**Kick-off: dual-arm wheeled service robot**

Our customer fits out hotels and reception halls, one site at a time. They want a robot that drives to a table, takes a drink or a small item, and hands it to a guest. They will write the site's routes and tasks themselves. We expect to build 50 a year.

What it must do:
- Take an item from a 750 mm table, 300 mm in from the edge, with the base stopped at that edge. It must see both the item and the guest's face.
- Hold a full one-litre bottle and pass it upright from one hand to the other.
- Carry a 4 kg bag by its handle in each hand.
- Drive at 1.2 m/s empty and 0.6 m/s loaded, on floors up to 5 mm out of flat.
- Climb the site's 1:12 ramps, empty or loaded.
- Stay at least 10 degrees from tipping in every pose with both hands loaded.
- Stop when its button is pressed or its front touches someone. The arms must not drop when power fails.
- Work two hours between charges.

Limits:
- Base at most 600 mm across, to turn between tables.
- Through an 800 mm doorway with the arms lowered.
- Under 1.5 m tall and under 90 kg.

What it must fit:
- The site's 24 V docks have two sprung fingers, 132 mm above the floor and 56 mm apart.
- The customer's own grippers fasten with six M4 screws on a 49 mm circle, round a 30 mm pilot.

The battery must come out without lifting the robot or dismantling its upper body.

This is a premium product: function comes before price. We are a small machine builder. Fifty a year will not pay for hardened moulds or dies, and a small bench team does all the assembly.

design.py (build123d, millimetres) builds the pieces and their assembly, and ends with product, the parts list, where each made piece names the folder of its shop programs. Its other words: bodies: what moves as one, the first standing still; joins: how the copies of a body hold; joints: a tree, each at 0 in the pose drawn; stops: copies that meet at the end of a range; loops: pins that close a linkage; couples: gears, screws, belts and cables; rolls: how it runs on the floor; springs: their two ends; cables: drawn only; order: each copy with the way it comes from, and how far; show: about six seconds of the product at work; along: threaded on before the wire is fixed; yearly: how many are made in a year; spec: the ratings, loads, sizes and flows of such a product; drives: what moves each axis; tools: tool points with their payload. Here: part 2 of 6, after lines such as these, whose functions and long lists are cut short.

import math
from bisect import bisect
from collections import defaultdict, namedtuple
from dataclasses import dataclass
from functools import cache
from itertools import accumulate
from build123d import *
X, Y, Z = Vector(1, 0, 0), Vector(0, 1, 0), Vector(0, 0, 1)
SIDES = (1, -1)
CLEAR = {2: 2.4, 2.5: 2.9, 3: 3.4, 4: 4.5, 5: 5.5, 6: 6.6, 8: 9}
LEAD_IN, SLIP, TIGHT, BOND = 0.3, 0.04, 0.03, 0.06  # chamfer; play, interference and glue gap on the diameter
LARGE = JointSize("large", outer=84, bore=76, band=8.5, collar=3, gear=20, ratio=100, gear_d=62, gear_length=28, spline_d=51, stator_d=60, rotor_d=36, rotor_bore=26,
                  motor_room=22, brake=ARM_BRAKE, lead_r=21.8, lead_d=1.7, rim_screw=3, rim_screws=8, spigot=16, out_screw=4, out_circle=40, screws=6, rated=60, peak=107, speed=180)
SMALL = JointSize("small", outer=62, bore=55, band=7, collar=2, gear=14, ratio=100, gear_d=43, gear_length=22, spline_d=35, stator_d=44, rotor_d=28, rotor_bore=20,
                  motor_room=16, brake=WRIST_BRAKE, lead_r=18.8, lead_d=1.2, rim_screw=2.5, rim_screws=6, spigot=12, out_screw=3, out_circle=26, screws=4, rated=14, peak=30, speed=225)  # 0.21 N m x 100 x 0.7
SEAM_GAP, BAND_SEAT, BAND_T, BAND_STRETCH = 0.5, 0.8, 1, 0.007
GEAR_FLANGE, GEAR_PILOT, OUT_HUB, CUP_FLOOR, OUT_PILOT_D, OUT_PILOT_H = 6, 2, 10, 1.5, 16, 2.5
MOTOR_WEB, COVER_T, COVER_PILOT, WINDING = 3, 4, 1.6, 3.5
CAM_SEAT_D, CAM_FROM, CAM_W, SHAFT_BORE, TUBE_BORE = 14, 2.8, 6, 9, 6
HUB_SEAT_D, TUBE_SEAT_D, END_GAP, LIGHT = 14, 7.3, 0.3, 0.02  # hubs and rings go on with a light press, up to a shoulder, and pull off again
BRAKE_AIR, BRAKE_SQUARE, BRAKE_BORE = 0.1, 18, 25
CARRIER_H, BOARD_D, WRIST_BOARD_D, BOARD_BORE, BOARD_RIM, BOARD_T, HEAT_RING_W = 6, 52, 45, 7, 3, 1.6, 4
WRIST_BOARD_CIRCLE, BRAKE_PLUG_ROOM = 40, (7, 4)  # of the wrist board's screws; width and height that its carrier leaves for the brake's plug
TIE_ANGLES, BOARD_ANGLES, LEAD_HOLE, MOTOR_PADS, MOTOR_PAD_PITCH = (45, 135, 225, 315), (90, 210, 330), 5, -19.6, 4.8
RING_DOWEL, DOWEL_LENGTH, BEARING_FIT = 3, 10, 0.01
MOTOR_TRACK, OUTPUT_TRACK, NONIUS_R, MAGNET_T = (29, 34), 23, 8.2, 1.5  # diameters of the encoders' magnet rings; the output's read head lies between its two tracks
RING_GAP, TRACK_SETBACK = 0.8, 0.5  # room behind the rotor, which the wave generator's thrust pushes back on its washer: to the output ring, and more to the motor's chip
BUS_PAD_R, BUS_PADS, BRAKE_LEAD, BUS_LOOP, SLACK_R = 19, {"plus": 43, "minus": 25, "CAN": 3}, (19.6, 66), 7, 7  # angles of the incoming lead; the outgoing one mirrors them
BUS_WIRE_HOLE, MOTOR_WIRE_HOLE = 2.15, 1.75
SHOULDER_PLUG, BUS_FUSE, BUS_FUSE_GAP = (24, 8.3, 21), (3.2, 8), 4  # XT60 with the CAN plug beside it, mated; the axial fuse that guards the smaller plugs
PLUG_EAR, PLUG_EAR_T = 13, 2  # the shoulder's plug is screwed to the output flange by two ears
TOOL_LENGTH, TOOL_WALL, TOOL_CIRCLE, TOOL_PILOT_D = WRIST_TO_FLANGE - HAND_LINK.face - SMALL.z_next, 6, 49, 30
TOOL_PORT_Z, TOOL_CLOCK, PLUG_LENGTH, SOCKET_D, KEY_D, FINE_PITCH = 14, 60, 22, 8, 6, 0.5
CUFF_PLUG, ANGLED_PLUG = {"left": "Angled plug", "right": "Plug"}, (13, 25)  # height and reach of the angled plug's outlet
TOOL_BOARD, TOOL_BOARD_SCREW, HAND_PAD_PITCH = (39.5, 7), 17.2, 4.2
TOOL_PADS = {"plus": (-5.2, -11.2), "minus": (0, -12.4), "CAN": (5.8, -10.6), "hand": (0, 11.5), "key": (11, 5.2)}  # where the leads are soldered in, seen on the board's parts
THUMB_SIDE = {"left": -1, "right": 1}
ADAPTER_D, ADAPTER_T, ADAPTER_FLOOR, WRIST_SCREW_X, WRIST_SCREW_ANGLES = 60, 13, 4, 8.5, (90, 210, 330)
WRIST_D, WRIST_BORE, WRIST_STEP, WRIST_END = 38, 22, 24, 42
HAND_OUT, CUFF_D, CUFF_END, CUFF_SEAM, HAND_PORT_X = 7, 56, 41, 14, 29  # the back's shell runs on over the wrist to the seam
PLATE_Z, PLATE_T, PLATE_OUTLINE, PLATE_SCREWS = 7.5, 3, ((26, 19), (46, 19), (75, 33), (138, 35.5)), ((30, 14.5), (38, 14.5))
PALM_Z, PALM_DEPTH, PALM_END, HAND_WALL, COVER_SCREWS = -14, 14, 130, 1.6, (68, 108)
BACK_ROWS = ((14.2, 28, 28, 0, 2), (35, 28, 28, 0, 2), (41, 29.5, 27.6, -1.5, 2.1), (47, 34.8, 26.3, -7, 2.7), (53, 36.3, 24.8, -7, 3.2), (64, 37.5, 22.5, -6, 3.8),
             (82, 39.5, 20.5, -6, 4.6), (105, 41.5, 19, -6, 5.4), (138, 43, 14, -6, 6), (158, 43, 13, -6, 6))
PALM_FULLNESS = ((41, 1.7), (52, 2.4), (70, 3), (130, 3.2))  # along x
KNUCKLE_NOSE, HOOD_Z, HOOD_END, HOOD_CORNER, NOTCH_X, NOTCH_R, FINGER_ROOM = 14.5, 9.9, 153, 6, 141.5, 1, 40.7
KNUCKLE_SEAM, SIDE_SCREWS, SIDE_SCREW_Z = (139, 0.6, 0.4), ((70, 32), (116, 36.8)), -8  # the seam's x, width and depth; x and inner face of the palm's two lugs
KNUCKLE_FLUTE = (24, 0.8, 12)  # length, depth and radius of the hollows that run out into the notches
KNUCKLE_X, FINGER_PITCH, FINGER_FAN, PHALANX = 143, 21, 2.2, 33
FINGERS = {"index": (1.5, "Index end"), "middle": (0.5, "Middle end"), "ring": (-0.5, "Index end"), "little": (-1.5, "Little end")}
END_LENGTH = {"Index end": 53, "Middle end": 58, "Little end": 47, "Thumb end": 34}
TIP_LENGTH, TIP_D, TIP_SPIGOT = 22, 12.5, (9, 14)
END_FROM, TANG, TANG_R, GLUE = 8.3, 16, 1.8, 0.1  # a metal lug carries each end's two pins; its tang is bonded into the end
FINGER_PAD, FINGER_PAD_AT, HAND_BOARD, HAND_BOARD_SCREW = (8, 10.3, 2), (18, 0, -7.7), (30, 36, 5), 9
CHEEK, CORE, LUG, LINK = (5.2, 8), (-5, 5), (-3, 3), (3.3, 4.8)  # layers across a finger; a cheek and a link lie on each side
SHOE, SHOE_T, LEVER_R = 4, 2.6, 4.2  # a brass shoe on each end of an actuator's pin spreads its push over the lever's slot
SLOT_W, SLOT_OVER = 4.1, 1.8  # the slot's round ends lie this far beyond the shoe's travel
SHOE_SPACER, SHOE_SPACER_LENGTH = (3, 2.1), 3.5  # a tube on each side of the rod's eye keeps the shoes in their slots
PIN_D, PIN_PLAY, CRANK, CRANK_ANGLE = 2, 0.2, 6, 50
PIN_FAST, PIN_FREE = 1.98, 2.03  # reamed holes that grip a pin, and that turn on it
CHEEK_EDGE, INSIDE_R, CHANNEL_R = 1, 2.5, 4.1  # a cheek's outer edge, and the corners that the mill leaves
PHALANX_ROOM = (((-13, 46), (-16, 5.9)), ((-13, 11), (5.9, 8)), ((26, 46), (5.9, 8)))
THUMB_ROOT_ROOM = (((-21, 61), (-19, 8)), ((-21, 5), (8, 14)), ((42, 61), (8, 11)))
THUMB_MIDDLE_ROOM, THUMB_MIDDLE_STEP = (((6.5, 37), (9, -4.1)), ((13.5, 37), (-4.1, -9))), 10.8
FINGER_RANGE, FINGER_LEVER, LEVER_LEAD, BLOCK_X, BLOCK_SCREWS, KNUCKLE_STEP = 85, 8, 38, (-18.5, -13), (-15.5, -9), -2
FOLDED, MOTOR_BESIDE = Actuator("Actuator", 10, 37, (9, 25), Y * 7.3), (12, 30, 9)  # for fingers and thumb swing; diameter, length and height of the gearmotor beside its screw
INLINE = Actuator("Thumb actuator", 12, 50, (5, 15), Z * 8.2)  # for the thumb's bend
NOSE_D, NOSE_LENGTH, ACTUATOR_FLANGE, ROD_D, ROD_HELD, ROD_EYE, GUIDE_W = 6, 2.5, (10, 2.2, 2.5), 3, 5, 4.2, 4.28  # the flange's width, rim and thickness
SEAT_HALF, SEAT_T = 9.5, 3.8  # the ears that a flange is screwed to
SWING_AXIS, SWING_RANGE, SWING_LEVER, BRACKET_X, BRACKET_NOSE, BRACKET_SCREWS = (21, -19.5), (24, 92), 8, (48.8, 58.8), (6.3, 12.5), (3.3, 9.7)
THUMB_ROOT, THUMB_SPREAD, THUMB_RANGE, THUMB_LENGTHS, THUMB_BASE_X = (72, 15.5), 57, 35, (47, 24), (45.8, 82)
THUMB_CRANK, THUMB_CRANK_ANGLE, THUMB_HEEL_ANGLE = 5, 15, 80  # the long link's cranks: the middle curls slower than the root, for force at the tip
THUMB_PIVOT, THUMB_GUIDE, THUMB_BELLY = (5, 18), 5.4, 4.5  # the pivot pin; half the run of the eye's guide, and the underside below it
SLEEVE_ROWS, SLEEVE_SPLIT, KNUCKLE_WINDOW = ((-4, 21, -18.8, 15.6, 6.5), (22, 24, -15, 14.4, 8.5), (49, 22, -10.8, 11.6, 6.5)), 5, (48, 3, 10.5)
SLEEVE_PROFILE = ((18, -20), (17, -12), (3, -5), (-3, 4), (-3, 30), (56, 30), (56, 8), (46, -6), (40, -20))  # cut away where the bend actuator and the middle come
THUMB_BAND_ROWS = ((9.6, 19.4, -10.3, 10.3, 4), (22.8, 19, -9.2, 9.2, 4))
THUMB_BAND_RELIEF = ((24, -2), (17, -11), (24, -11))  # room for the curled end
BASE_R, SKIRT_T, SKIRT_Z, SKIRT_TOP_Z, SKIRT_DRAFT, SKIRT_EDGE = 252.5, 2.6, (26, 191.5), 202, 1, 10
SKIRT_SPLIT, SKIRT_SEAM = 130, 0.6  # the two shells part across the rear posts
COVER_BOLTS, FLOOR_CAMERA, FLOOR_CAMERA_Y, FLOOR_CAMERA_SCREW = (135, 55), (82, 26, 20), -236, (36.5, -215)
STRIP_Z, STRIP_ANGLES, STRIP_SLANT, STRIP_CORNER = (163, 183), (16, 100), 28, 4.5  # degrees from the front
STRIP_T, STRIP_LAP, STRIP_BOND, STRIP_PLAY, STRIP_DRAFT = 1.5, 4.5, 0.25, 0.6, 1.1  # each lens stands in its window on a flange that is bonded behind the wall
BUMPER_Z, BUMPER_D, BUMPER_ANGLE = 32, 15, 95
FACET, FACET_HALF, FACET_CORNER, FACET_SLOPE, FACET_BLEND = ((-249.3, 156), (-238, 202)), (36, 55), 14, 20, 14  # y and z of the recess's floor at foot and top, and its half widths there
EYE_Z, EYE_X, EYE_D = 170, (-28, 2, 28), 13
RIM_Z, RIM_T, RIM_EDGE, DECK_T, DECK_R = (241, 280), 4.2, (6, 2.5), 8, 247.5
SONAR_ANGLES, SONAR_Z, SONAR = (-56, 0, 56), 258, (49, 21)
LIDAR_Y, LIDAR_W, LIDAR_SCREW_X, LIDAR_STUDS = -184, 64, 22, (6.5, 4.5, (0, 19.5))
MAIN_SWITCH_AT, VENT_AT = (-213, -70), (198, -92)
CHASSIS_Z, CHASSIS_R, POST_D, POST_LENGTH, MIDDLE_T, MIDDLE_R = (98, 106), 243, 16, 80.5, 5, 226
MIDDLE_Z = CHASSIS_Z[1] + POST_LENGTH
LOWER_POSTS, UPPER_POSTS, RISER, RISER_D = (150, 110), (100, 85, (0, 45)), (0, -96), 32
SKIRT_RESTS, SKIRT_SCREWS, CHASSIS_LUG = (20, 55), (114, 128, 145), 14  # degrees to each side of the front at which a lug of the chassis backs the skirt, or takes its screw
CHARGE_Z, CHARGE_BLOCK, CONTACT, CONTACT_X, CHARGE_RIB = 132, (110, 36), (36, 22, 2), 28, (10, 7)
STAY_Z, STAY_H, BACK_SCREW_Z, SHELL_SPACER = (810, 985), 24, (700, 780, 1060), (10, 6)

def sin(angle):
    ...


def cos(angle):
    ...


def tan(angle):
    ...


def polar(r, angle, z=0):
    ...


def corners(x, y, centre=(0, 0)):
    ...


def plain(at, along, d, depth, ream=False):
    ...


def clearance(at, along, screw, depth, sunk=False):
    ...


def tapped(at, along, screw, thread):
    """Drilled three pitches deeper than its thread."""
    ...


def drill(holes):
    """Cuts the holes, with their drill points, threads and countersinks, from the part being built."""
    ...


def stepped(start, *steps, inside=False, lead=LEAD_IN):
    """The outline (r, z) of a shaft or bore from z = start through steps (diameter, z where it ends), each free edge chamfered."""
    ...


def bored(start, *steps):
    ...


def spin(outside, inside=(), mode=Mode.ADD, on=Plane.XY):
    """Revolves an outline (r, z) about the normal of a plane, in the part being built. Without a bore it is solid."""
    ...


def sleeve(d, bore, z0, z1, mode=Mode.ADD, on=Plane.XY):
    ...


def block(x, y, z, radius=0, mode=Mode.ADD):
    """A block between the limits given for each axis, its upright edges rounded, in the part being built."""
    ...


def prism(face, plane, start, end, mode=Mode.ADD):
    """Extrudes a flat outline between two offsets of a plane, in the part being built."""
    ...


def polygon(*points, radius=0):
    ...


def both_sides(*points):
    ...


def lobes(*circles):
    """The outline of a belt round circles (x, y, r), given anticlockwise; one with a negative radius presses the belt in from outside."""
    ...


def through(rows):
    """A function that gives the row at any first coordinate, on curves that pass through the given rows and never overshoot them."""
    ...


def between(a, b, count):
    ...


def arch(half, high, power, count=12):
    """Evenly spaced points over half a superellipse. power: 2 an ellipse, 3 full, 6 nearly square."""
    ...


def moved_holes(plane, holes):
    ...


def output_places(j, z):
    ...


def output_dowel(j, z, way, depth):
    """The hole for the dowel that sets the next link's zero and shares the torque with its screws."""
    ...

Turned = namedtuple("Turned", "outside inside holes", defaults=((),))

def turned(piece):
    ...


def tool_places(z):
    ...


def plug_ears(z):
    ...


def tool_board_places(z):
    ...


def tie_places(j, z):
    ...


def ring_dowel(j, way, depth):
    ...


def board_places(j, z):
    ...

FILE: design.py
def make_band(j):
    """A silicone band, stretched over the ring of screws into the groove between link and collar; its bore is drawn at the free size."""
    with BuildPart() as part:
        sleeve(j.seat + 2 * BAND_T, j.band_bore, -j.band, 0)
    return part.part


def make_board_carrier():
    """Stands on the wrist's brake, with a gap for the motor's wires and a notch for the brake's plug."""
    d, (wide, high) = WRIST_BOARD_CIRCLE, BRAKE_PLUG_ROOM
    with BuildPart() as part:
        sleeve(d + 4, d + 1, -CARRIER_H + 2, 0)
        prism(polygon(*both_sides((wide / 2, 0), (wide / 2, d))), Plane.XY.rotated((0, 0, BRAKE_LEAD[1] - 90)), -CARRIER_H, high - CARRIER_H, Mode.SUBTRACT)
        for at in board_places(SMALL, 0):
            sleeve(5, 0, -CARRIER_H, 0, on=Plane(at))
        drill([clearance(at, -Z, 2, CARRIER_H + 1) for at in board_places(SMALL, 0)])
        block((-7, 7), (-d, 0), (-CARRIER_H, 0), mode=Mode.SUBTRACT)
    return part.part


def heat_ring_outline():
    """Carries the driver board of J1 to J4 on its rim, and leads the bridge's heat into the joint; the motor's wires pass through its gap."""
    with BuildSketch() as room:
        Circle(BOARD_D / 2 - HEAT_RING_W)
        with Locations(board_places(LARGE, 0)):
            Circle(BOARD_RIM, mode=Mode.SUBTRACT)
        Rectangle(14, BOARD_D, align=(Align.CENTER, Align.MAX))
    with BuildSketch() as outline:
        Circle(BOARD_D / 2)
        add(room.sketch, mode=Mode.SUBTRACT)
    return outline.sketch


def heat_ring_holes():
    return [clearance(at, -Z, 2, CARRIER_H + 1) for at in board_places(LARGE, 0)]


def make_heat_ring():
    return plate(heat_ring_outline(), -CARRIER_H, CARRIER_H, heat_ring_holes())


def make_driver_board(j):
    with BuildPart() as part:
        sleeve(j.board_d, BOARD_BORE, 0, BOARD_T)
        bus = [polar(BUS_PAD_R, 90 + s * (90 - BUS_PADS[pole])) for s in SIDES for pole in ("plus", "minus")]
        motor = [(n * MOTOR_PAD_PITCH, MOTOR_PADS, 0) for n in (-1, 0, 1)]
        drill([plain(at, Z, d, BOARD_T + 1) for d, places in ((2.2, board_places(j, 0)), (BUS_WIRE_HOLE, bus), (MOTOR_WIRE_HOLE, motor)) for at in places])
    return part.part


# ---------------------------------------------------------------- bought parts of the arms
def roller_race(j, play):
    r, z = j.gear_d / 2 - 4, j.z_out - OUT_HUB / 2 - 0.5
    return [(r + play, z - 2), (r + 2 + play, z), (r + play, z + 2)]


def make_reducer_ring(j):
    """Circular spline, flange and outer ring of the crossed-roller bearing."""
    r, top, back = j.spline_d / 2, j.collar - 0.3, j.z_gear + GEAR_PILOT + 0.3
    with BuildPart() as part:
        spin(stepped(j.z_gear, (j.bore - 1, j.z_ring), (j.gear_d - SLIP, top)),
             [(r + 1.5, j.z_gear), (r + 1.5, back), (r + 0.1, back), (r + 0.1, back + CAM_W + 1), (j.gear_d / 2 - 3, back + CAM_W + 1), (j.gear_d / 2 - 3, j.z_out - OUT_HUB),
              (j.gear_d / 2 - 3.95, j.z_out - OUT_HUB), *roller_race(j, 0.05), (j.gear_d / 2 - 3.95, top)])
        drill([*(clearance(at, Z, j.rim_screw, GEAR_FLANGE) for at in tie_places(j, j.z_gear)), ring_dowel(j, -Z, DOWEL_LENGTH / 2)])
    return part.part


def reducer_holes(j):
    return [tapped(at, -Z, j.out_screw, 6.5) for at in output_places(j, j.z_out)]


def make_flexspline(j):
    """The flexible cup with the output hub, which is the inner ring of the crossed-roller bearing."""
    r, hub, lip, top = j.spline_d / 2, j.z_out - OUT_HUB, j.z_gear + CAM_FROM, j.z_out + OUT_PILOT_H
    pilot, bore = (OUT_PILOT_D - SLIP) / 2, TUBE_SEAT_D / 2
    with BuildPart() as part:
        spin([(r, lip), (r, hub - 1), (r - 6, hub - 1), (r - 6, hub), (j.gear_d / 2 - 4, hub), *roller_race(j, 0), (j.gear_d / 2 - 4, j.z_out), (pilot, j.z_out), (pilot, top - 0.5), (pilot - 0.5, top)],
             [(r - 0.5, lip), (r - 0.5, hub - CUP_FLOOR), (bore, hub - CUP_FLOOR), (bore, top)])
        drill([*reducer_holes(j), output_dowel(j, j.z_out, -Z, DOWEL_LENGTH / 2)])
    return part.part


def make_wave_generator(j):  # the oval cam and its thin bearing are drawn round
    return turned(Turned(stepped(j.z_gear + CAM_FROM, (j.spline_d - 1.1, j.z_gear + CAM_FROM + CAM_W)), bored(j.z_gear + CAM_FROM, (CAM_SEAT_D, j.z_gear + CAM_FROM + CAM_W))))


def stack_span(j):
    return j.z_cover + COVER_PILOT + WINDING, j.z_web - WINDING


def make_stator(j):
    z0, z1 = stack_span(j)
    with BuildPart() as part:
        sleeve(j.stator_d - BOND, j.rotor_d + 0.8, z0, z1)
        sleeve(j.stator_d - 3, j.rotor_d + 2, z0 - WINDING + 0.7, z1 + WINDING - 0.7)
    return part.part


def make_rotor(j):
    return make_ring(j.rotor_d, j.rotor_bore, *stack_span(j))


def make_ring(d, bore, z0, z1):
    with BuildPart() as part:
        sleeve(d, bore, z0, z1)
    return part.part


def make_bearing_ring(size, outer):
    bore, d, width = size
    race = bore + (d - bore) * 0.32
    return make_ring(d, race + 0.06, 0, width) if outer else make_ring(race, bore, 0, width)


def brake_holes(j):
    """The board's screws pass through the larger brake and hold it; the wrist's is tapped for them."""
    if j.wrist:
        return [tapped(at, Z, 2, 5.5) for at in board_places(j, -j.brake_proud)]
    return [clearance(at, -Z, 2, j.brake.length + 1) for at in board_places(j, 0)]


def make_brake(j):
    """Magnet, springs and armature, and behind the disc the fixed plate; the motor's wires pass through its slot."""
    b = j.brake
    with BuildPart() as part:
        sleeve(b.d, BRAKE_BORE, -j.brake_proud, 0)
        if b.flange:
            sleeve(j.bore - 1, BRAKE_BORE, 0, b.flange)
            drill([clearance(at, Z, j.rim_screw, b.flange + 1) for at in tie_places(j, 0)])
        sleeve(b.disc_d + 0.6, 0, b.disc_z[0] - BRAKE_AIR, b.disc_z[1] + BRAKE_AIR, Mode.SUBTRACT)
        block((-5, 5), (-b.d, b.slot - j.lead_r), (-j.brake_proud, b.flange), mode=Mode.SUBTRACT)
        drill(brake_holes(j))
    return part.part


def brake_square(j, play, mode):
    half = (-BRAKE_SQUARE / 2 - play, BRAKE_SQUARE / 2 + play)
    block(half, half, (-j.brake_proud - END_GAP, -END_GAP), 3, mode)


def make_brake_hub(j):
    with BuildPart() as part:
        brake_square(j, 0, Mode.ADD)
        sleeve(HUB_SEAT_D, 0, -j.brake_proud - 1, 0, Mode.SUBTRACT)
    return part.part


def make_brake_disc(j):
    """It floats along the square hub."""
    with BuildPart() as part:
        sleeve(j.brake.disc_d, 0, *j.brake.disc_z)
        brake_square(j, SLIP / 2, Mode.SUBTRACT)
    return part.part


def make_motor_encoder_ring():
    """A steel hub whose track has the motor's ten pole pairs, and so gives the commutation angle. Its chip sees 45 mT of it, and 0.02 mT of the output ring."""
    (inner, outer), web, top = (d / 2 for d in MOTOR_TRACK), MAGNET_T + RING_GAP, LARGE.z_carrier - END_GAP - LARGE.z_magnets
    return turned(Turned([(outer, TRACK_SETBACK), (outer, top - 0.6), (BRAKE_SQUARE / 2, top - 0.6), (BRAKE_SQUARE / 2, top)], [(inner, TRACK_SETBACK), (inner, web), (HUB_SEAT_D / 2, web), (HUB_SEAT_D / 2, top)]))


def make_output_encoder_ring():
    """Two nonius tracks with 2 mm poles on a steel back. Its chip sees 70 mT of them, and about 1 mT of the motor ring: 0.06 degrees of the joint at most."""
    return make_ring(OUTPUT_TRACK, TUBE_SEAT_D, 0, MAGNET_T)


def make_bus_plug(long, thick, wide):  # both halves are drawn as one
    with BuildPart() as part:
        prism(polygon(*both_sides((thick / 2, -wide / 2), (thick / 2, wide / 2 - 1.5), (thick / 2 - 1.5, wide / 2))), Plane.YZ, 0, long)
    return part.part


def make_shoulder_plug():
    with BuildPart() as part:
        add(make_bus_plug(*SHOULDER_PLUG))
        prism(lobes((0, -PLUG_EAR, 2.6), (0, PLUG_EAR, 2.6)), Plane.YZ, 0, PLUG_EAR_T)
        drill(moved_holes(Plane.YZ, [clearance(at, Z, 2, PLUG_EAR_T) for at in plug_ears(0)]))
    return part.part


def make_tool_board():
    with BuildPart() as part:
        sleeve(*TOOL_BOARD, 0, BOARD_T)
        drill([*(plain(at, Z, 2.2, BOARD_T + 1) for at in tool_board_places(0)), *(plain(TOOL_PADS[pole], Z, BUS_WIRE_HOLE, BOARD_T + 1) for pole in ("plus", "minus"))])
    return part.part


def make_socket():
    """A round push-pull socket; its flange bears on z = 0."""
    return turned(Turned(stepped(-9, (SOCKET_D, 0), (13, 2.5), (10, 6)), [(0, -9), (0, 1), (3.5, 1), (3.5, 6)]))


def make_plug():
    return turned(Turned(stepped(1, (7, 6), (10.5, 11), (9, 16), (10, 19), (7, PLUG_LENGTH)), ()))


def make_angled_plug():
    """Its cable leaves along X."""
    high, reach = ANGLED_PLUG
    with BuildPart() as part:
        block((-5.5, 5.5), (-5.5, 5.5), (high - 5.5, high + 5.5))
        chamfer(part.edges(), 1.2)
        spin(stepped(1, (7, 6), (10, high - 3)))
        spin(stepped(3, (8.4, 8), (10.5, 14), (9, 17), (10, 21), (7, reach)), on=Plane((0, 0, high), Y, X))
    return part.part


def make_teach_button():
    return turned(Turned(stepped(-8, (KEY_D, 0), (12, 2), (8, 3.5)), ()))


# ---------------------------------------------------------------- hands. Phalanges are drawn from the side, in x and z, about their root pin
SIDE_VIEW = Plane.XZ
ANCHOR = (CRANK * cos(CRANK_ANGLE), CRANK * sin(CRANK_ANGLE))  # where a link is pinned to the piece before
HEEL = (ANCHOR[0], -ANCHOR[1])  # and to the piece after
THUMB_HEEL = (CRANK * cos(THUMB_HEEL_ANGLE), -CRANK * sin(THUMB_HEEL_ANGLE))
Linkage = namedtuple("Linkage", "phalanx anchor heel")  # the length of the phalanx that a link crosses, and its two pins
FINGER_LINK, SHORT_THUMB_LINK = Linkage(PHALANX, ANCHOR, HEEL), Linkage(THUMB_LENGTHS[1], ANCHOR, HEEL)
LONG_THUMB_LINK = Linkage(THUMB_LENGTHS[0], (THUMB_CRANK * cos(THUMB_CRANK_ANGLE), THUMB_CRANK * sin(THUMB_CRANK_ANGLE)), THUMB_HEEL)


def pin_holes(places, d, layer=LUG):
    return [plain((x, -layer[0], z), -Y, d, layer[1] - layer[0] + 1, ream=True) for x, z in places]


def cheek_holes(d, *places):
    return pin_holes(places, d, (-CHEEK[1], CHEEK[1]))


def cheeks(outline, room):
    """Starts the part being built as a phalanx: a bar of this outline, its edges rounded, hollowed to two side walls."""
    prism(outline, SIDE_VIEW, -CHEEK[1], CHEEK[1])
    fillet(edges().group_by(Axis.Y)[0] + edges().group_by(Axis.Y)[-1], CHEEK_EDGE)
    for x, z in room:
        block(x, (-CHEEK[0], CHEEK[0]), z, CHANNEL_R, Mode.SUBTRACT)


Slot = namedtuple("Slot", "near far width")

def drive_slot(lever, swing, angle):
    """The slot in which an actuator's shoe slides while it turns a lever so far from square."""
    return Slot(*((r * cos(angle), r * sin(angle)) for r in (lever - SLOT_OVER, lever / cos(swing) + SLOT_OVER)), SLOT_W)


def slot_outline(slot):
    return lobes((*slot.near, slot.width / 2), (*slot.far, slot.width / 2))


def shoe_holes():
    return [plain((0, 0, 0), Z, PIN_D - LIGHT, SHOE_T + 1, ream=True)]


def make_shoe():
    return plate(polygon(*both_sides((SHOE / 2, -SHOE / 2), (SHOE / 2, SHOE / 2))), 0, SHOE_T, shoe_holes())


def make_shoe_spacer():
    return make_ring(*SHOE_SPACER, 0, SHOE_SPACER_LENGTH)


def narrow(x, z, half):
    """Cuts both sides of the part being built down to this half width, between the limits."""
    for s in SIDES:
        block(x, (s * half, s * 2 * SEAT_HALF), z, mode=Mode.SUBTRACT)


def wrist_adapter():
    return Turned(stepped(-2, (TOOL_PILOT_D - SLIP, 0), (ADAPTER_D, ADAPTER_T)), bored(-2, (WRIST_BORE, ADAPTER_FLOOR), (WRIST_D, ADAPTER_T)),
                  [*(clearance(at, -Z, 4, ADAPTER_T + 0.5, sunk=True) for at in tool_places(ADAPTER_T)),
                   *(clearance(polar(ADAPTER_D / 2, a, WRIST_SCREW_X), polar(-1, a), 3, 12, sunk=True) for a in WRIST_SCREW_ANGLES)])


def make_wrist_adapter():
    return turned(wrist_adapter())


def wrist_stem():
    return Turned(stepped(ADAPTER_FLOOR - HAND_OUT, (WRIST_D - SLIP, WRIST_END)), bored(ADAPTER_FLOOR - HAND_OUT, (WRIST_BORE, WRIST_END)),
                  [*(tapped(polar(WRIST_D / 2, a, WRIST_SCREW_X - HAND_OUT), polar(-1, a), 3, 9.5) for a in WRIST_SCREW_ANGLES),
                   *(tapped((s * y, PLATE_Z, x), -Y, 3, 6) for x, y in PLATE_SCREWS for s in SIDES)])


def make_wrist_stem():
    with BuildPart() as part:
        add(turned(wrist_stem()))
        block((-WRIST_D, WRIST_D), (PLATE_Z, WRIST_D), (WRIST_STEP, WRIST_END + 1), mode=Mode.SUBTRACT)
    return part.part


def make_cuff():
    """A ring behind the back's shell, with a tongue that closes the wrist's underside as far as the palm."""
    start = ADAPTER_T - HAND_OUT
    with BuildPart() as part:
        spin([(CUFF_D / 2 - 1, start), (CUFF_D / 2, start + 1), (CUFF_D / 2, CUFF_END)], bored(start, (WRIST_D + 0.1, start + 5), (CUFF_D - 5, CUFF_END)))
        block((-CUFF_D, CUFF_D), (PALM_Z - GLUE, CUFF_D), (CUFF_SEAM, CUFF_END + 1), mode=Mode.SUBTRACT)
    return part.part


def knuckle(across):
    return Pos(KNUCKLE_X, across * FINGER_PITCH, 0) * Rot(0, 0, across * FINGER_FAN)


def palm_plate_holes():
    top = PLATE_Z + PLATE_T
    small = [(knuckle(across) * Pos(x, 0, top)).position for across, _ in FINGERS.values() for x in BLOCK_SCREWS] + [(sum(BRACKET_X) / 2, s * y, top) for y in BRACKET_SCREWS for s in SIDES]
    return [*(clearance((x, s * y, top), -Z, 3, PLATE_T + 1, sunk=True) for x, y in PLATE_SCREWS for s in SIDES), *(clearance(at, -Z, 2.5, PLATE_T + 1, sunk=True) for at in small),
            *(tapped((sum(COVER_SCREWS) / 2 + s * HAND_BOARD_SCREW, 0, top), -Z, 2, PLATE_T + 1) for s in SIDES)]


def palm_plate_outline():
    with BuildSketch() as outline:
        add(polygon(*((x, y) for y, x in both_sides(*((y, x) for x, y in PLATE_OUTLINE))), radius=2))
        with Locations([(x, 0) for x in COVER_SCREWS]):
            Circle(1.5, mode=Mode.SUBTRACT)
        with Locations([(96, s * 18) for s in SIDES]):
            RectangleRounded(42, 16, 4, mode=Mode.SUBTRACT)
    return outline.sketch


def plate(outline, z, thickness, holes=()):
    with BuildPart() as part:
        prism(outline, Plane.XY, z, z + thickness)
        if holes:
            drill(holes)
    return part.part


def make_palm_plate():
    return plate(palm_plate_outline(), PLATE_Z, PLATE_T, palm_plate_holes())


def back_row(x, wall=0):
    """Half width, height above the widest line, that line, and fullness, a wall inside the skin."""
    row = through(BACK_ROWS)
    (_, half, top, mid, power), ahead = row(x), row(x + 1)
    return half - wall * math.hypot(1, ahead[1] - half), top - mid - wall * math.hypot(1, ahead[2] - top), mid, power


def back_half(x, z, wall=0):
    half, high, mid, power = back_row(x, wall)
    return half * (1 - abs((z - mid) / high) ** power) ** (1 / power)


def back_top(x, y=0):
    half, high, mid, power = back_row(x)
    return mid + high * (1 - abs(y / half) ** power) ** (1 / power)


def back_section(x, wall=0):
    half, high, mid, power = back_row(x, wall)
    flank = [(back_half(x, z, wall), z) for z in between(PALM_Z - wall, mid, 2)[:-1]]
    points = [*flank, *((y, mid + z) for y, z in arch(half, high, power, 18)), *((-y, z) for y, z in flank[::-1])]
    curve = Edge.make_spline([(x, y, z) for y, z in points], parameters=list(range(len(points))))
    return Wire([curve, Edge.make_line(curve @ 1, curve @ 0)])


def hand_back_body(wall):
    return Solid.make_loft([back_section(x, wall) for x in between(BACK_ROWS[0][0] - wall / 8, BACK_ROWS[-1][0], 26)])


def side_screws(side):
    """Where the heads of the two screws on the little finger's side bear, and the way out."""
    return [(Vector(x, -side * (back_half(x, SIDE_SCREW_Z) - 0.6), SIDE_SCREW_Z), Y * -side) for x, _ in SIDE_SCREWS]


def knuckle_hoods():
    """From above: the front edge runs round each knuckle, and back into a notch between two."""
    x, half, edge = HOOD_END - HOOD_CORNER, FINGER_PITCH / 2 - HOOD_CORNER - 2 * NOTCH_R, BACK_ROWS[-1][1] + 1
    notches = [c for k in (-1, 0, 1) for c in ((x, k * FINGER_PITCH - FINGER_PITCH / 2 + half, HOOD_CORNER), (NOTCH_X, k * FINGER_PITCH, -NOTCH_R), (x, k * FINGER_PITCH + FINGER_PITCH / 2 - half, HOOD_CORNER))]
    return lobes((0, -edge, 1), (x, HOOD_CORNER - edge, HOOD_CORNER), *notches, (x, edge - HOOD_CORNER, HOOD_CORNER), (0, edge, 1))


def knuckle_flute(y):
    """Cuts a hollow that deepens toward a notch from the hand's back being built."""
    length, deep, r = KNUCKLE_FLUTE
    start, end = (Vector(x, y, back_top(x, y) + r - sunk) for x, sunk in ((NOTCH_X - length, -deep), (NOTCH_X, deep)))
    sleeve(2 * r, 0, -length / 2, length + 8, Mode.SUBTRACT, Plane(start, Y, end - start))


@cache
def hand_shell():
    plate_end, (seam, seam_w, seam_deep) = PLATE_OUTLINE[-1][0] + 0.4, KNUCKLE_SEAM
    with BuildPart() as room:
        add(hand_back_body(HAND_WALL))
        block((0, plate_end), (-50, 50), (-30, 30), mode=Mode.INTERSECT)
    with BuildPart() as groove:
        block((seam, seam + seam_w), (-50, 50), (PALM_Z, 30))
        extrude(Face(back_section(seam, seam_deep)), 2, both=True, mode=Mode.SUBTRACT)
    with BuildPart() as part:
        add(hand_back_body(0))
        prism(hand_profile(), SIDE_VIEW, -50, 50, Mode.INTERSECT)
        prism(knuckle_hoods(), Plane.XY, -30, 30, Mode.INTERSECT)
        add([room.part, groove.part], mode=Mode.SUBTRACT)
        prism(polygon(*both_sides((FINGER_ROOM, -30), (FINGER_ROOM, HOOD_Z)), radius=4), Plane.YZ, plate_end - 3, HOOD_END + 10, Mode.SUBTRACT)
        sleeve(15, 0, CUFF_D / 2 - 3, CUFF_D / 2 + 0.5, on=Plane((HAND_PORT_X, 0, 0)))
        drill([plain((HAND_PORT_X, 0, CUFF_D / 2 + 0.5), -Z, SOCKET_D + PIN_PLAY, 6)])
        for k in (-1, 0, 1):
            knuckle_flute(k * FINGER_PITCH)
        for x in COVER_SCREWS:
            sleeve(6, 0, PLATE_Z + PLATE_T, back_top(x) - 0.8, on=Plane((x, 0, 0)))
        drill([plain((x, 0, PLATE_Z + PLATE_T), Z, 1.7, 5.6) for x in COVER_SCREWS])
    return part.part


def hand_profile():
    """From the side: the nose turns down round the knuckles' pins."""
    with BuildSketch() as profile:
        add(polygon((0, -30), (PALM_END, -30), (PALM_END, PALM_Z), (KNUCKLE_X, -HOOD_Z), (KNUCKLE_X, 30), (0, 30)))
        add(lobes((KNUCKLE_X - 2, 0, HOOD_Z + 0.4), (KNUCKLE_X, KNUCKLE_NOSE - 11, 11)))
    return profile.sketch


def hand_back(side):
    with BuildPart() as part:
        add(hand_shell())
        for at, out in side_screws(side):
            spin([(1.2, -3), (1.2, 0), (2.3, 0), (2.3, 3)], mode=Mode.SUBTRACT, on=Plane(at, X, out))
    return part.part


def make_left_hand_back():
    return hand_back(THUMB_SIDE["left"])


def make_right_hand_back():
    return hand_back(THUMB_SIDE["right"])


def palm_body(wall):
    """It starts as the underside of the cuff, and is open toward the fingers."""
    sections = []
    for x in between(CUFF_END + wall, PALM_END + wall, 14):
        half = back_half(x, PALM_Z, wall * 1.2)
        points = [(x, y, PALM_Z + wall / 4 - z) for y, z in arch(half, PALM_DEPTH - wall * 3 / 4, through(PALM_FULLNESS)(x)[1], 14)]
        curve = Edge.make_spline(points, parameters=list(range(len(points))))
        sections.append(Wire([curve, Edge.make_line(curve @ 1, curve @ 0)]))
    return Solid.make_loft(sections)


def palm(side):
    floor = PALM_Z - PALM_DEPTH
    with BuildPart() as part:
        add(palm_body(0))
        add(palm_body(HAND_WALL), mode=Mode.SUBTRACT)
        block((CUFF_END - 5, 114), (side * 10, side * 60), (floor - 1, 0), 4, Mode.SUBTRACT)
        block((CUFF_END, PALM_END + 5), (side * 35, side * 60), (floor - 1, 0), mode=Mode.SUBTRACT)
        for (x, inner), (at, out) in zip(SIDE_SCREWS, side_screws(side)):
            face = [(x + dx, -side * (back_half(x + dx, PALM_Z, HAND_WALL) - 0.3)) for dx in (3, -3)]
            prism(polygon((x - 3, -side * inner), (x + 3, -side * inner), *face), Plane.XY, PALM_Z - 1, SIDE_SCREW_Z + 3)
            block((x - 3, x + 3), (-side * inner, at.Y + side * 0.8), (PALM_Z - 3, PALM_Z - 0.2))
            drill([plain(at, -out, 1.7, 8)])
        sleeve(WRIST_D + 1, 0, 0, WRIST_END + 3, Mode.SUBTRACT, Plane.YZ)
        for x in COVER_SCREWS:
            sleeve(7.2, 0, floor + 0.5, PLATE_Z, on=Plane((x, 0, 0)))
            spin([(2.4, floor - 1), (2.4, PLATE_Z - 1.5), (1.2, PLATE_Z - 1.5), (1.2, PLATE_Z)], mode=Mode.SUBTRACT, on=Plane((x, 0, 0)))
    return part.part


def make_left_palm():
    return palm(THUMB_SIDE["left"])


def make_right_palm():
    return palm(THUMB_SIDE["right"])


def actuator_seat(kind, case, depth):
    """The bore for an actuator's nose, which its eye passes, and the two threads that clock its flange; case is its place."""
    return moved_holes(Plane(case), [plain((0, 0, 0), X, NOSE_D, depth), *(tapped(kind.ear * s, X, 2, SEAT_T + 1) for s in SIDES)])


FINGER_CASE = Pos(BLOCK_X[0], 0, -FINGER_LEVER)
SWING_CASE = Pos(sum(BRACKET_X) / 2, BRACKET_NOSE[0], SWING_AXIS[1] + SWING_LEVER) * Rot(0, 0, 90)
BEND_CASE = Pos(THUMB_BASE_X[1], 0, 0) * Rot(0, 0, 180)
KNUCKLE_STEPS = (((BLOCK_X[0] + SEAT_T, 8), (-14, 8), CORE[1]), ((BLOCK_X[0] - 1, BLOCK_X[0] + SEAT_T), (-2.5, 8), CORE[1]), ((KNUCKLE_STEP, 8), (-14, 8), LUG[1]))


def knuckle_outline():
    """Its slot guides the eye of the actuator's rod, and takes the side force of the phalanx's lever."""
    back, front = BLOCK_X
    with BuildSketch() as outline:
        add(polygon((back, -13), (2.5, -13), (2.5, -FINGER_LEVER), (6.6, -FINGER_LEVER), (7.3, 4.8), (4.5, PLATE_Z), (back, PLATE_Z), radius=1.5))
        with Locations((0, -FINGER_LEVER)):
            SlotOverall(-2 * front, GUIDE_W, mode=Mode.SUBTRACT)
    return outline.sketch


def knuckle_holes():
    return [*pin_holes([(0, 0), ANCHOR], PIN_FAST), *actuator_seat(FOLDED, FINGER_CASE, BLOCK_X[1] - BLOCK_X[0] + 2), *(tapped((x, 0, PLATE_Z), -Z, 2.5, 6) for x in BLOCK_SCREWS)]


def make_knuckle_block():
    with BuildPart() as part:
        prism(knuckle_outline(), SIDE_VIEW, -SEAT_HALF, SEAT_HALF)
        for step in KNUCKLE_STEPS:
            narrow(*step)
        drill(knuckle_holes())
    return part.part


PHALANX_SLOT = drive_slot(FINGER_LEVER, FINGER_RANGE - LEVER_LEAD, LEVER_LEAD - 90)


def phalanx_outline():
    return lobes((0, 0, 7.5), (*PHALANX_SLOT.far, LEVER_R), (15.2, -7.5 - INSIDE_R, -INSIDE_R), (PHALANX, 0, 7.5))


def phalanx_holes():
    return cheek_holes(PIN_FREE, (0, 0)) + cheek_holes(PIN_FAST, (PHALANX, 0))


def make_phalanx():
    with BuildPart() as part:
        cheeks(phalanx_outline(), PHALANX_ROOM)
        prism(slot_outline(PHALANX_SLOT), SIDE_VIEW, -9, 9, Mode.SUBTRACT)
        drill(phalanx_holes())
    return part.part


def make_phalanx_cover():
    with BuildPart() as part:
        prism(lobes((9, 0, 5.9), (PHALANX - 6, 0, 6.6)), Plane.XY, 7.5, 9.5)
        fillet(part.edges().group_by(Axis.Z)[-1], 1.6)
        sleeve(2 * 9.1, 0, -CHEEK[0], CHEEK[0], Mode.SUBTRACT, SIDE_VIEW)
    return part.part


def make_finger_pad():
    return make_slab(*FINGER_PAD, 1)


def lug_holes():
    """The lug turns on a pin that is fast in the cheeks; the heel's pin is fast in the lug, and shut in between the cheeks."""
    return pin_holes([(0, 0)], PIN_FREE) + pin_holes([HEEL], PIN_FAST)


def lug_outline(play=0):
    return lobes((0, 0, 3.2 + play), (*HEEL, 2.6 + play), (11, -TANG_R - 3.3, play - 3), (TANG, 0, TANG_R + play))


def make_finger_lug():
    with BuildPart() as part:
        prism(lug_outline(), SIDE_VIEW, *LUG)
        drill(lug_holes())
    return part.part


def finger_end(name):
    neck, (spigot_d, spigot) = END_LENGTH[name] - TIP_LENGTH, TIP_SPIGOT
    with BuildPart() as part:
        for x, wide, high, radius in ((END_FROM, 15, 14, 4.5), (neck, TIP_D + 0.5, TIP_D + 0.5, 6)):
            with BuildSketch(Plane.YZ.offset(x)):
                RectangleRounded(wide, high, radius)
        loft()
        spin([(spigot_d / 2 - 0.05, neck), (spigot_d / 2 - 0.55, neck + spigot)], on=Plane.YZ)
        prism(lug_outline(GLUE), SIDE_VIEW, LUG[0] - GLUE, LUG[1] + GLUE, Mode.SUBTRACT)
    return part.part


def make_index_end():
    return finger_end("Index end")


def make_middle_end():
    return finger_end("Middle end")


def make_little_end():
    return finger_end("Little end")


def make_thumb_end():
    return finger_end("Thumb end")


def make_finger_tip():
    (spigot_d, spigot), nose = TIP_SPIGOT, 5.2
    with BuildPart() as part:
        spin([(TIP_D / 2, 0), (nose, TIP_LENGTH)])
        fillet(part.edges().filter_by(GeomType.CIRCLE).sort_by(Axis.Z)[-1], nose - 0.5)
        spin([(spigot_d / 2, 0), (spigot_d / 2 - 0.5, spigot), (1, spigot + 3)], mode=Mode.SUBTRACT)
    return part.part


def link_length(link):
    return math.dist(link.anchor, (link.phalanx + link.heel[0], link.heel[1]))


def link_outline(link):
    length = link_length(link)
    with BuildSketch() as outline:
        Rectangle(length, 2.6, align=(Align.MIN, Align.CENTER))
        with Locations((0, 0), (length, 0)):
            Circle(2.3)
        fillet([v for v in outline.vertices() if abs(v.Y) > 1], 1.5)
    return outline.sketch


def link_holes(link):
    return [plain((x, 0, 0), Z, PIN_D + 0.1, 3) for x in (0, link_length(link))]


def make_link(link):
    return plate(link_outline(link), 0, LINK[1] - LINK[0], link_holes(link))


def thumb_bracket_outline():
    """Its slot guides the eye of the swing actuator's rod."""
    (y, z), (near, far), boss = SWING_AXIS, BRACKET_NOSE, 4.7
    with BuildSketch() as outline:
        add(polygon((0.5, PLATE_Z), (0.5, -2.5), (near, -2.5), (near, z), (far, z - boss), (y + 2, z - boss), (y + boss, z - 2), (y + boss, z + 1), (y + 7, z + 4), (y + 7, z + 14),
                    (far + 1.5, -2), (far + 1.5, PLATE_Z), radius=2.1))
        with Locations((far + 12, z + SWING_LEVER)):
            SlotOverall(24, GUIDE_W, mode=Mode.SUBTRACT)
    return outline.sketch


def thumb_bracket_holes():
    x = sum(BRACKET_X) / 2
    return [plain((BRACKET_X[0], *SWING_AXIS), X, THUMB_PIVOT[0] - LIGHT, 11, ream=True), *actuator_seat(FOLDED, SWING_CASE, BRACKET_NOSE[1] - BRACKET_NOSE[0] + 1.6),
            *(tapped((x, y, PLATE_Z), -Z, 2.5, 6) for y in BRACKET_SCREWS)]


def make_thumb_bracket():
    middle = sum(BRACKET_X) / 2
    with BuildPart() as part:
        prism(thumb_bracket_outline(), Plane.YZ, middle - SEAT_HALF, middle + SEAT_HALF)
        for s, face in zip((-1, 1), BRACKET_X):
            block((face, middle + s * SEAT_HALF), (BRACKET_NOSE[0] + SEAT_T, 40), (-30, 10), mode=Mode.SUBTRACT)
        drill(thumb_bracket_holes())
    return part.part


THUMB_ANCHOR = tuple(Vector(THUMB_ROOT) + polar(THUMB_CRANK, THUMB_CRANK_ANGLE + THUMB_SPREAD))[:2]
THUMB_SLOT = drive_slot(THUMB_ROOT[1], THUMB_RANGE / 2, THUMB_RANGE / 2 - 90 - THUMB_SPREAD)
EYE_GUIDE = Slot((THUMB_ROOT[0] - THUMB_GUIDE, 0), (THUMB_ROOT[0] + THUMB_GUIDE, 0), GUIDE_W)
FORK_END, THUMB_LINK_STEP = sum(BRACKET_X) / 2 + CHEEK[1], THUMB_ANCHOR[1] - 2.8
# From below: the gap for the bracket, and the way in for the front shoe
THUMB_BASE_ROOM = (((BRACKET_X[0] - PIN_PLAY, BRACKET_X[1] + PIN_PLAY), (-15, CORE[1] + PIN_PLAY)), ((FORK_END, THUMB_BASE_X[1] - SEAT_T), (-15, -THUMB_BELLY)))


def thumb_base_holes():
    (back, front), (d, length) = THUMB_BASE_X, THUMB_PIVOT
    return [*pin_holes([THUMB_ROOT], PIN_FAST, CORE), *pin_holes([THUMB_ANCHOR], PIN_FAST), plain((back, 0, 0), X, d + PIN_FREE - PIN_D, length, ream=True),
            *actuator_seat(INLINE, BEND_CASE, front - EYE_GUIDE.far[0] - 0.4)]


def thumb_base_outline():
    (back, front), ear = THUMB_BASE_X, INLINE.ear.Z + 2
    return lobes((back + 1, -13.2, 1), (FORK_END, -13.2, 1), (front - 1, -ear, 1), (front - 1, ear, 1), (*THUMB_ANCHOR, 2.8), (back + 3, 8, 3))


def swing_slot(side):
    return drive_slot(SWING_LEVER, (SWING_RANGE[1] - SWING_RANGE[0]) / 2, 90 + side * (90 + sum(SWING_RANGE) / 2))


def fork_outline(side):
    """The fork and its levers, from the fingers."""
    half, top = CORE[1], THUMB_ANCHOR[1]
    circles = [(side * (half - 1), top, 1), (side * (half - 4), 4 - THUMB_BELLY, 4), (*swing_slot(side).far, LEVER_R), (-side * (half + INSIDE_R), 1, -INSIDE_R), (side * (1 - half), top, 1)]
    return lobes(*circles[::-side])


def thumb_base(side):
    """A fork that swings about X on both ends of the bracket's pin, with a lever on each cheek; it carries the thumb and the actuator that bends it, and guides that one's eye."""
    back, front = THUMB_BASE_X
    with BuildPart() as part:
        prism(fork_outline(side), Plane.YZ, back, FORK_END)
        block((FORK_END, front), CORE, (-15, 30))
        prism(thumb_base_outline(), SIDE_VIEW, -15, 15, Mode.INTERSECT)
        prism(slot_outline(swing_slot(side)), Plane.YZ, back, FORK_END, Mode.SUBTRACT)
        for x, z in THUMB_BASE_ROOM:
            block(x, (-20, 20), z, mode=Mode.SUBTRACT)
        prism(slot_outline(EYE_GUIDE), SIDE_VIEW, -6, 6, Mode.SUBTRACT)
        narrow((back, front), (THUMB_LINK_STEP, 30), LUG[1])
        drill(thumb_base_holes())
    return part.part


def make_left_thumb_base():
    return thumb_base(THUMB_SIDE["left"])


def make_right_thumb_base():
    return thumb_base(THUMB_SIDE["right"])


def thumb_root_outline(play=0, drop=0):
    return lobes((0, 0, 13.5 + play), (*THUMB_SLOT.far, LEVER_R + play), (THUMB_LENGTHS[0] + 4 * drop, 0.8 - drop / 2, 8.7 + play + drop / 2))


def thumb_root_holes():
    return cheek_holes(PIN_FREE, (0, 0), (THUMB_LENGTHS[0], 0)) + cheek_holes(PIN_FAST, (THUMB_LENGTHS[0] + ANCHOR[0], ANCHOR[1]))


def make_thumb_root():
    with BuildPart() as part:
        cheeks(thumb_root_outline(), THUMB_ROOT_ROOM)
        prism(slot_outline(THUMB_SLOT), SIDE_VIEW, -9, 9, Mode.SUBTRACT)
        drill(thumb_root_holes())
    return part.part


def thumb_skin(rows, outline):
    """Starts the part being built as a closed skin round a room of this outline."""
    with BuildPart(mode=Mode.PRIVATE) as room:
        prism(outline, SIDE_VIEW, -CHEEK[1] - GLUE, CHEEK[1] + GLUE)
        fillet(room.edges().group_by(Axis.Y)[0] + room.edges().group_by(Axis.Y)[-1], CHEEK_EDGE)
    loft([Plane.YZ.offset(x) * polygon(*both_sides((wide / 2, low), (wide / 2, top)), radius=r) for x, wide, low, top, r in rows])
    add(room.part, mode=Mode.SUBTRACT)


def thumb_sleeve(way):
    """The back (1) or the pad (-1) of the root's sleeve; the two close round the root and its links, and leave the bright knuckle in view."""
    with BuildPart() as part:
        thumb_skin(SLEEVE_ROWS, thumb_root_outline(GLUE, 0.7))
        sleeve(2 * KNUCKLE_WINDOW[2], 0, -20, 20, Mode.SUBTRACT, SIDE_VIEW.shift_origin((KNUCKLE_WINDOW[0], 0, KNUCKLE_WINDOW[1])))
        prism(polygon(*SLEEVE_PROFILE, radius=3), SIDE_VIEW, -20, 20, Mode.INTERSECT)
        block((-20, 60), (-20, 20), (SLEEVE_SPLIT + way * GLUE / 2, way * 30), mode=Mode.INTERSECT)
    return part.part


def make_thumb_sleeve():
    return thumb_sleeve(1)


def make_thumb_pad():
    return thumb_sleeve(-1)


def make_thumb_band():
    """It slides onto the middle from the front."""
    with BuildPart() as part:
        thumb_skin(THUMB_BAND_ROWS, lobes((0, 0, 9.6 + GLUE), (THUMB_LENGTHS[1], 0, 7.5 + GLUE)))
        prism(polygon(*THUMB_BAND_RELIEF), SIDE_VIEW, -20, 20, Mode.SUBTRACT)
    return part.part


def thumb_middle_outline():
    return lobes((0, 0, 3.2), (*THUMB_HEEL, 2.6), (12.4, -6.5, 2), (THUMB_LENGTHS[1], 0, 7.5), (12.4, 6.5, 2), (7.8, 3.2 + INSIDE_R, -INSIDE_R))


def thumb_middle_holes():
    return pin_holes([(0, 0), THUMB_HEEL], PIN_FAST) + cheek_holes(PIN_FAST, (THUMB_LENGTHS[1], 0))


def make_thumb_middle():
    with BuildPart() as part:
        cheeks(thumb_middle_outline(), THUMB_MIDDLE_ROOM)
        narrow((-5, THUMB_MIDDLE_STEP), (-10, 10), LUG[1])
        drill(thumb_middle_holes())
    return part.part


def make_hand_controller():
    with BuildPart() as part:
        add(make_slab(*HAND_BOARD))
        drill([clearance((s * HAND_BOARD_SCREW, 0, 0), Z, 2, HAND_BOARD[2] + 1) for s in SIDES])
    return part.part


def make_actuator(kind):
    """Gearmotor, lead screw and sensors in one case; its flange bears on x = 0. The rod does not turn."""
    (wide, rim, thick), (motor, long, high) = ACTUATOR_FLANGE, MOTOR_BESIDE
    with BuildPart() as part:
        spin(stepped(-kind.length, (kind.barrel, -thick), (NOSE_D - SLIP, NOSE_LENGTH)), on=Plane.YZ)
        with BuildSketch(Plane((0, 0, 0), kind.ear, -X)):
            RectangleRounded(2 * (kind.ear.length + rim), wide, 3)
        extrude(amount=thick)
        if kind is FOLDED:
            prism(lobes((0, 1, kind.barrel / 2 - 0.5), (0, high, motor / 2)), Plane.YZ, -kind.length, long - kind.length)
        sleeve(ROD_D + 0.06, 0, kind.eye[0] - kind.eye[1] - ROD_HELD, NOSE_LENGTH, Mode.SUBTRACT, Plane.YZ)
        drill([clearance(kind.ear * s, -X, 2, thick) for s in SIDES])
    return part.part


def make_actuator_rod(kind):
    with BuildPart() as part:
        sleeve(ROD_D, 0, -kind.eye[1] - ROD_HELD, -1.4, on=Plane.YZ)
        sleeve(ROD_EYE, PIN_D + SLIP, -1.7, 1.7, on=SIDE_VIEW)
    return part.part


# ---------------------------------------------------------------- base. Angles round it count from the front
def round_base(angle, z=0, r=BASE_R):
    """A plane that touches the base's side and looks outward."""
    return Plane(polar(r, angle - 90, z), polar(1, angle), polar(1, angle - 90))


def skirt_r(z):
    return BASE_R + (sum(SKIRT_Z) / 2 - z) * tan(SKIRT_DRAFT)


@cache
def drum(inset=0, below=0):
    """The skirt's tapered side, chamfered shoulder and top, as a solid."""
    (low, high), slant = SKIRT_Z, inset * tan(22.5)
    with BuildPart(mode=Mode.PRIVATE) as body:
        spin([(skirt_r(low - below) - inset, low - below), (skirt_r(high - slant) - inset, high - slant), (skirt_r(high) - SKIRT_TOP_Z + high - slant, SKIRT_TOP_Z - inset)], on=Plane((0, 0, 0), Y, Z))
        fillet(body.edges().filter_by(GeomType.CIRCLE).sort_by(Axis.Z)[1:], SKIRT_EDGE - inset)
    return body.part


@cache
def skirt_body(inset=0, below=0):
    """The drum with the floor camera's recess, which leans back and runs out through the shoulder."""
    (foot, top), (narrow_half, wide_half), rise = (Vector(0, *at) for at in FACET), FACET_HALF, 14
    floor, run = Plane(foot, X, X.cross(top - foot)).offset(-inset), (top - foot).length
    outline = lambda grow: lobes(*((s * (narrow_half - FACET_CORNER * 0.65 + (wide_half - narrow_half) * k), FACET_CORNER + run * k, FACET_CORNER + grow) for s, k in ((1, 0), (1, 2), (-1, 2), (-1, 0))))
    with BuildPart(mode=Mode.PRIVATE) as recess:
        loft([floor.offset(z) * outline(inset * tan(FACET_SLOPE / 2) + z / tan(FACET_SLOPE)) for z in (0, rise)], ruled=True)
        fillet(recess.faces().sort_by(Axis(foot, floor.z_dir))[0].edges(), FACET_BLEND + inset)
    with BuildPart(mode=Mode.PRIVATE) as body:
        add(drum(inset, below))
        add(recess.part, mode=Mode.SUBTRACT)
    return body.part


def strip_outline(side, play=0):
    """Seen square to a light strip's middle; its front end slants."""
    turn, low, high = (STRIP_ANGLES[1] - STRIP_ANGLES[0]) / 2, STRIP_Z[0] + STRIP_CORNER, STRIP_Z[1] - STRIP_CORNER
    half, slant = BASE_R * sin(turn) - STRIP_CORNER, (high - low) * tan(STRIP_SLANT) * cos(turn)
    return lobes(*[(side * x, z, STRIP_CORNER + play) for x, z in ((-half, low), (half, low), (half, high), (slant - half, high))][::side])


def strip_turn(side):
    return Rot(0, 0, side * sum(STRIP_ANGLES) / 2)


def eye_openings():
    with BuildSketch() as openings:
        with Locations([(x, EYE_Z) for x in EYE_X]):
            Circle(EYE_D / 2)
    return openings.sketch


def charge_outline(play=0):
    return polygon(*both_sides((CHARGE_BLOCK[0] / 2 + play, -CHARGE_BLOCK[1] / 2 - play), (CHARGE_BLOCK[0] / 2 + play, CHARGE_BLOCK[1] / 2 + play)), radius=5)


def skirt(way):
    """Starts the part being built as the front (-1) or the rear shell."""
    body, turn = (skirt_body, 0) if way < 0 else (drum, 180)
    add(body(), rotation=(0, 0, turn))
    add(body(SKIRT_T, 1), rotation=(0, 0, turn), mode=Mode.SUBTRACT)
    block((-300, 300), (SKIRT_SPLIT + way * SKIRT_SEAM / 2, way * 300), (0, 300), mode=Mode.INTERSECT)
    prism(skirt_top_openings(), Plane.XY, SKIRT_Z[1], SKIRT_TOP_Z + 1, Mode.SUBTRACT)
    drill(skirt_holes(way))

def make_front_skirt():
    with BuildPart() as part:
        skirt(-1)
        prism(eye_openings(), Plane.XZ, 200, 300, Mode.SUBTRACT)
        for s in SIDES:
            prism(strip_outline(s, STRIP_PLAY), Plane(strip_turn(s) * Plane.XZ.location), 150, 300, Mode.SUBTRACT)
    return part.part


def skirt_holes(way):
    z = sum(CHASSIS_Z) / 2
    holes = [clearance(polar(skirt_r(z), s * a - 90, z), polar(-1, s * a - 90), 3, SKIRT_T + 1, sunk=True) for a in SKIRT_SCREWS for s in SIDES]
    return [h for h in holes if way * (h.at.Y - SKIRT_SPLIT) > 0]


def make_rear_skirt():
    with BuildPart() as part:
        skirt(1)
        prism(charge_outline(0.3), round_base(180, CHARGE_Z), -20, 5, Mode.SUBTRACT)
    return part.part


STRIP_END = BASE_R * cos((STRIP_ANGLES[1] - STRIP_ANGLES[0]) / 2)


def strip_body(side, inset=0, past=0):
    """A light strip as a solid that faces forward: its flange, and the lens raised from it."""
    box, lap = strip_outline(side).bounding_box(), STRIP_LAP + past
    with BuildPart(mode=Mode.PRIVATE) as body:
        loft([Plane.XZ.offset(y) * strip_outline(side, (STRIP_END - y) * tan(STRIP_DRAFT) - inset) for y in (160, 260)])
        add(drum(inset), mode=Mode.INTERSECT)
        fillet(body.faces().filter_by(GeomType.CONE).sort_by(SortBy.AREA)[-1].edges(), STRIP_T + 0.2 - inset)
        add(drum(SKIRT_T + STRIP_BOND + inset))
        loft([Plane.XZ.offset(y) * polygon(*both_sides((box.max.X + out, box.min.Y - out), (box.max.X + out, box.max.Y + out))) for y, out in ((BASE_R, lap), (170, lap + 2 * past))], mode=Mode.INTERSECT)
    return body.part


def light_strip(side):
    with BuildPart() as part:
        add(strip_body(side))
        add(strip_body(side, STRIP_T, 1), mode=Mode.SUBTRACT)
    return part.part


def make_left_light_strip():
    return light_strip(1)


def make_right_light_strip():
    return light_strip(-1)


def make_led_tape():
    half, low, high = (STRIP_ANGLES[1] - STRIP_ANGLES[0]) / 2 - 3.5, STRIP_Z[0] + 4, STRIP_Z[1] - 4
    with BuildPart() as part:
        with BuildSketch(Plane((0, 0, 0), polar(1, -half - 90), polar(-1, -half))):
            add(polygon(*((skirt_r(z) - STRIP_T - depth, z) for depth, z in ((2, low), (0.05, low), (0.05, high), (2, high)))))
        revolve(axis=Axis.Z, revolution_arc=2 * half)
    return part.part


def make_bumper():
    """A self-adhesive rubber contact edge round the front half, with rounded end caps."""
    with BuildPart() as part:
        with BuildSketch(Plane((0, 0, BUMPER_Z), polar(1, -BUMPER_ANGLE - 90), polar(-1, -BUMPER_ANGLE))) as section:
            with Locations((BASE_R + 0.5, 0)):
                Rectangle(BUMPER_D - 1, BUMPER_D + 2, align=(Align.MIN, Align.CENTER))
            fillet(section.vertices().group_by(Axis.X)[-1], BUMPER_D / 2)
        revolve(axis=Axis.Z, revolution_arc=2 * BUMPER_ANGLE)
        for s in SIDES:
            with BuildSketch(Plane(polar(BASE_R, s * BUMPER_ANGLE - 90), polar(1, s * BUMPER_ANGLE - 90), Z)):
                with Locations((BUMPER_D, 0)):
                    Rectangle(2 * BUMPER_D - 4, 2 * BUMPER_D)
                with Locations((1, -BUMPER_D)):
                    Ellipse(BUMPER_D - 1, BUMPER_D + 1, mode=Mode.SUBTRACT)
            extrude(amount=2 * BUMPER_Z, mode=Mode.SUBTRACT)
        add(drum(-0.05, 10), mode=Mode.SUBTRACT)
    return part.part


def skirt_top_openings():
    with BuildSketch() as openings:
        with Locations(corners(*UPPER_POSTS)):
            Circle(POST_D / 2 + 1)
        with Locations(corners(*COVER_BOLTS)):
            Circle(CLEAR[6] / 2)
        with Locations(RISER):
            Circle(RISER_D / 2 + 1)
        with Locations(MAIN_SWITCH_AT):
            Circle(10)
        with Locations(VENT_AT):
            SlotOverall(48, 5, rotation=35)
        with Locations((0, LIDAR_Y)):
            RectangleRounded(LIDAR_W + 3, LIDAR_W + 3, 4)
    return openings.sketch


def make_cover_spacer():
    return make_ring(*SHELL_SPACER, 0, SKIRT_TOP_Z - SKIRT_T - MIDDLE_Z - MIDDLE_T)


def make_cable_riser():
    return make_ring(RISER_D, RISER_D - 3, SKIRT_TOP_Z - 3, RIM_Z[0] + RIM_T)


def floor_camera_screws(z):
    return [Vector(s * FLOOR_CAMERA_SCREW[0], FLOOR_CAMERA_SCREW[1], z) for s in SIDES]


def make_floor_camera():
    """It hangs under the middle plate by two tapped feet."""
    (wide, deep, high), front = FLOOR_CAMERA, FLOOR_CAMERA_Y
    with BuildPart() as part:
        block((-wide / 2, wide / 2), (front, front + deep), (EYE_Z - high / 2, EYE_Z + high / 2))
        for x in EYE_X:
            spin([(EYE_D / 2 + 1.5, 0), (EYE_D / 2 + 1.5, 4.5), (EYE_D / 2 - 2, 4.5), (2.5, 3.5)], on=Plane((x, front, EYE_Z), X, -Y))
        for at in floor_camera_screws(0):
            sleeve(8, 0, EYE_Z, MIDDLE_Z, on=Plane(at))
        drill([tapped(at, -Z, 3, 7) for at in floor_camera_screws(MIDDLE_Z)])
    return part.part


def make_charge_block():
    face, (wide, high, thick) = round_base(180, CHARGE_Z), CONTACT
    with BuildPart() as part:
        prism(charge_outline(STRIP_LAP), face, -13, 0)
        add(drum(SKIRT_T + GLUE), mode=Mode.INTERSECT)
        prism(charge_outline(), face, -13, 2)
        prism(polygon(*both_sides((CHARGE_RIB[0] / 2, -high / 2 - 4), (CHARGE_RIB[0] / 2, high / 2 + 4)), radius=3), face, -1, CHARGE_RIB[1])  # keeps a flat plate from touching both contacts
        for s in SIDES:
            prism(Pos(s * CONTACT_X, 0) * contact_outline(0.15), face, 2 - thick / 2, 3, Mode.SUBTRACT)
        drill([plain((s * CONTACT_X, BASE_R + 2, CHARGE_Z), -Y, 6, 20) for s in SIDES])
    return part.part


def contact_outline(play=0):
    with BuildSketch() as outline:
        RectangleRounded(CONTACT[0] + 2 * play, CONTACT[1] + 2 * play, 3)
    return outline.sketch


def make_charge_contact():
    return plate(contact_outline(), 0, CONTACT[2])


def sonar_outline(play=0):
    with BuildSketch() as outline:
        SlotOverall(SONAR[0] + 2 * play, SONAR[1] + 2 * play)
    return outline.sketch


def rim_body(inset=0, above=0):
    low, top = RIM_Z[0] + inset, RIM_Z[1] + above
    with BuildPart(mode=Mode.PRIVATE) as body:
        spin([(BASE_R - inset + (z - RIM_Z[1]) * tan(SKIRT_DRAFT), z) for z in (low, top)], on=Plane((0, 0, 0), Y, Z))
        fillet(body.edges().filter_by(GeomType.CIRCLE).sort_by(Axis.Z)[0], RIM_EDGE[bool(inset)])
    return body.part


def make_rim():
    """A shallow pan round and under the deck."""
    with BuildPart() as part:
        add(rim_body())
        add(rim_body(RIM_T, 1), mode=Mode.SUBTRACT)
        prism(rim_openings(), Plane.XY, RIM_Z[0] - 1, RIM_Z[1], Mode.SUBTRACT)
        for a in SONAR_ANGLES:
            prism(sonar_outline(0.4), round_base(a, SONAR_Z), -8, 1, Mode.SUBTRACT)
    return part.part
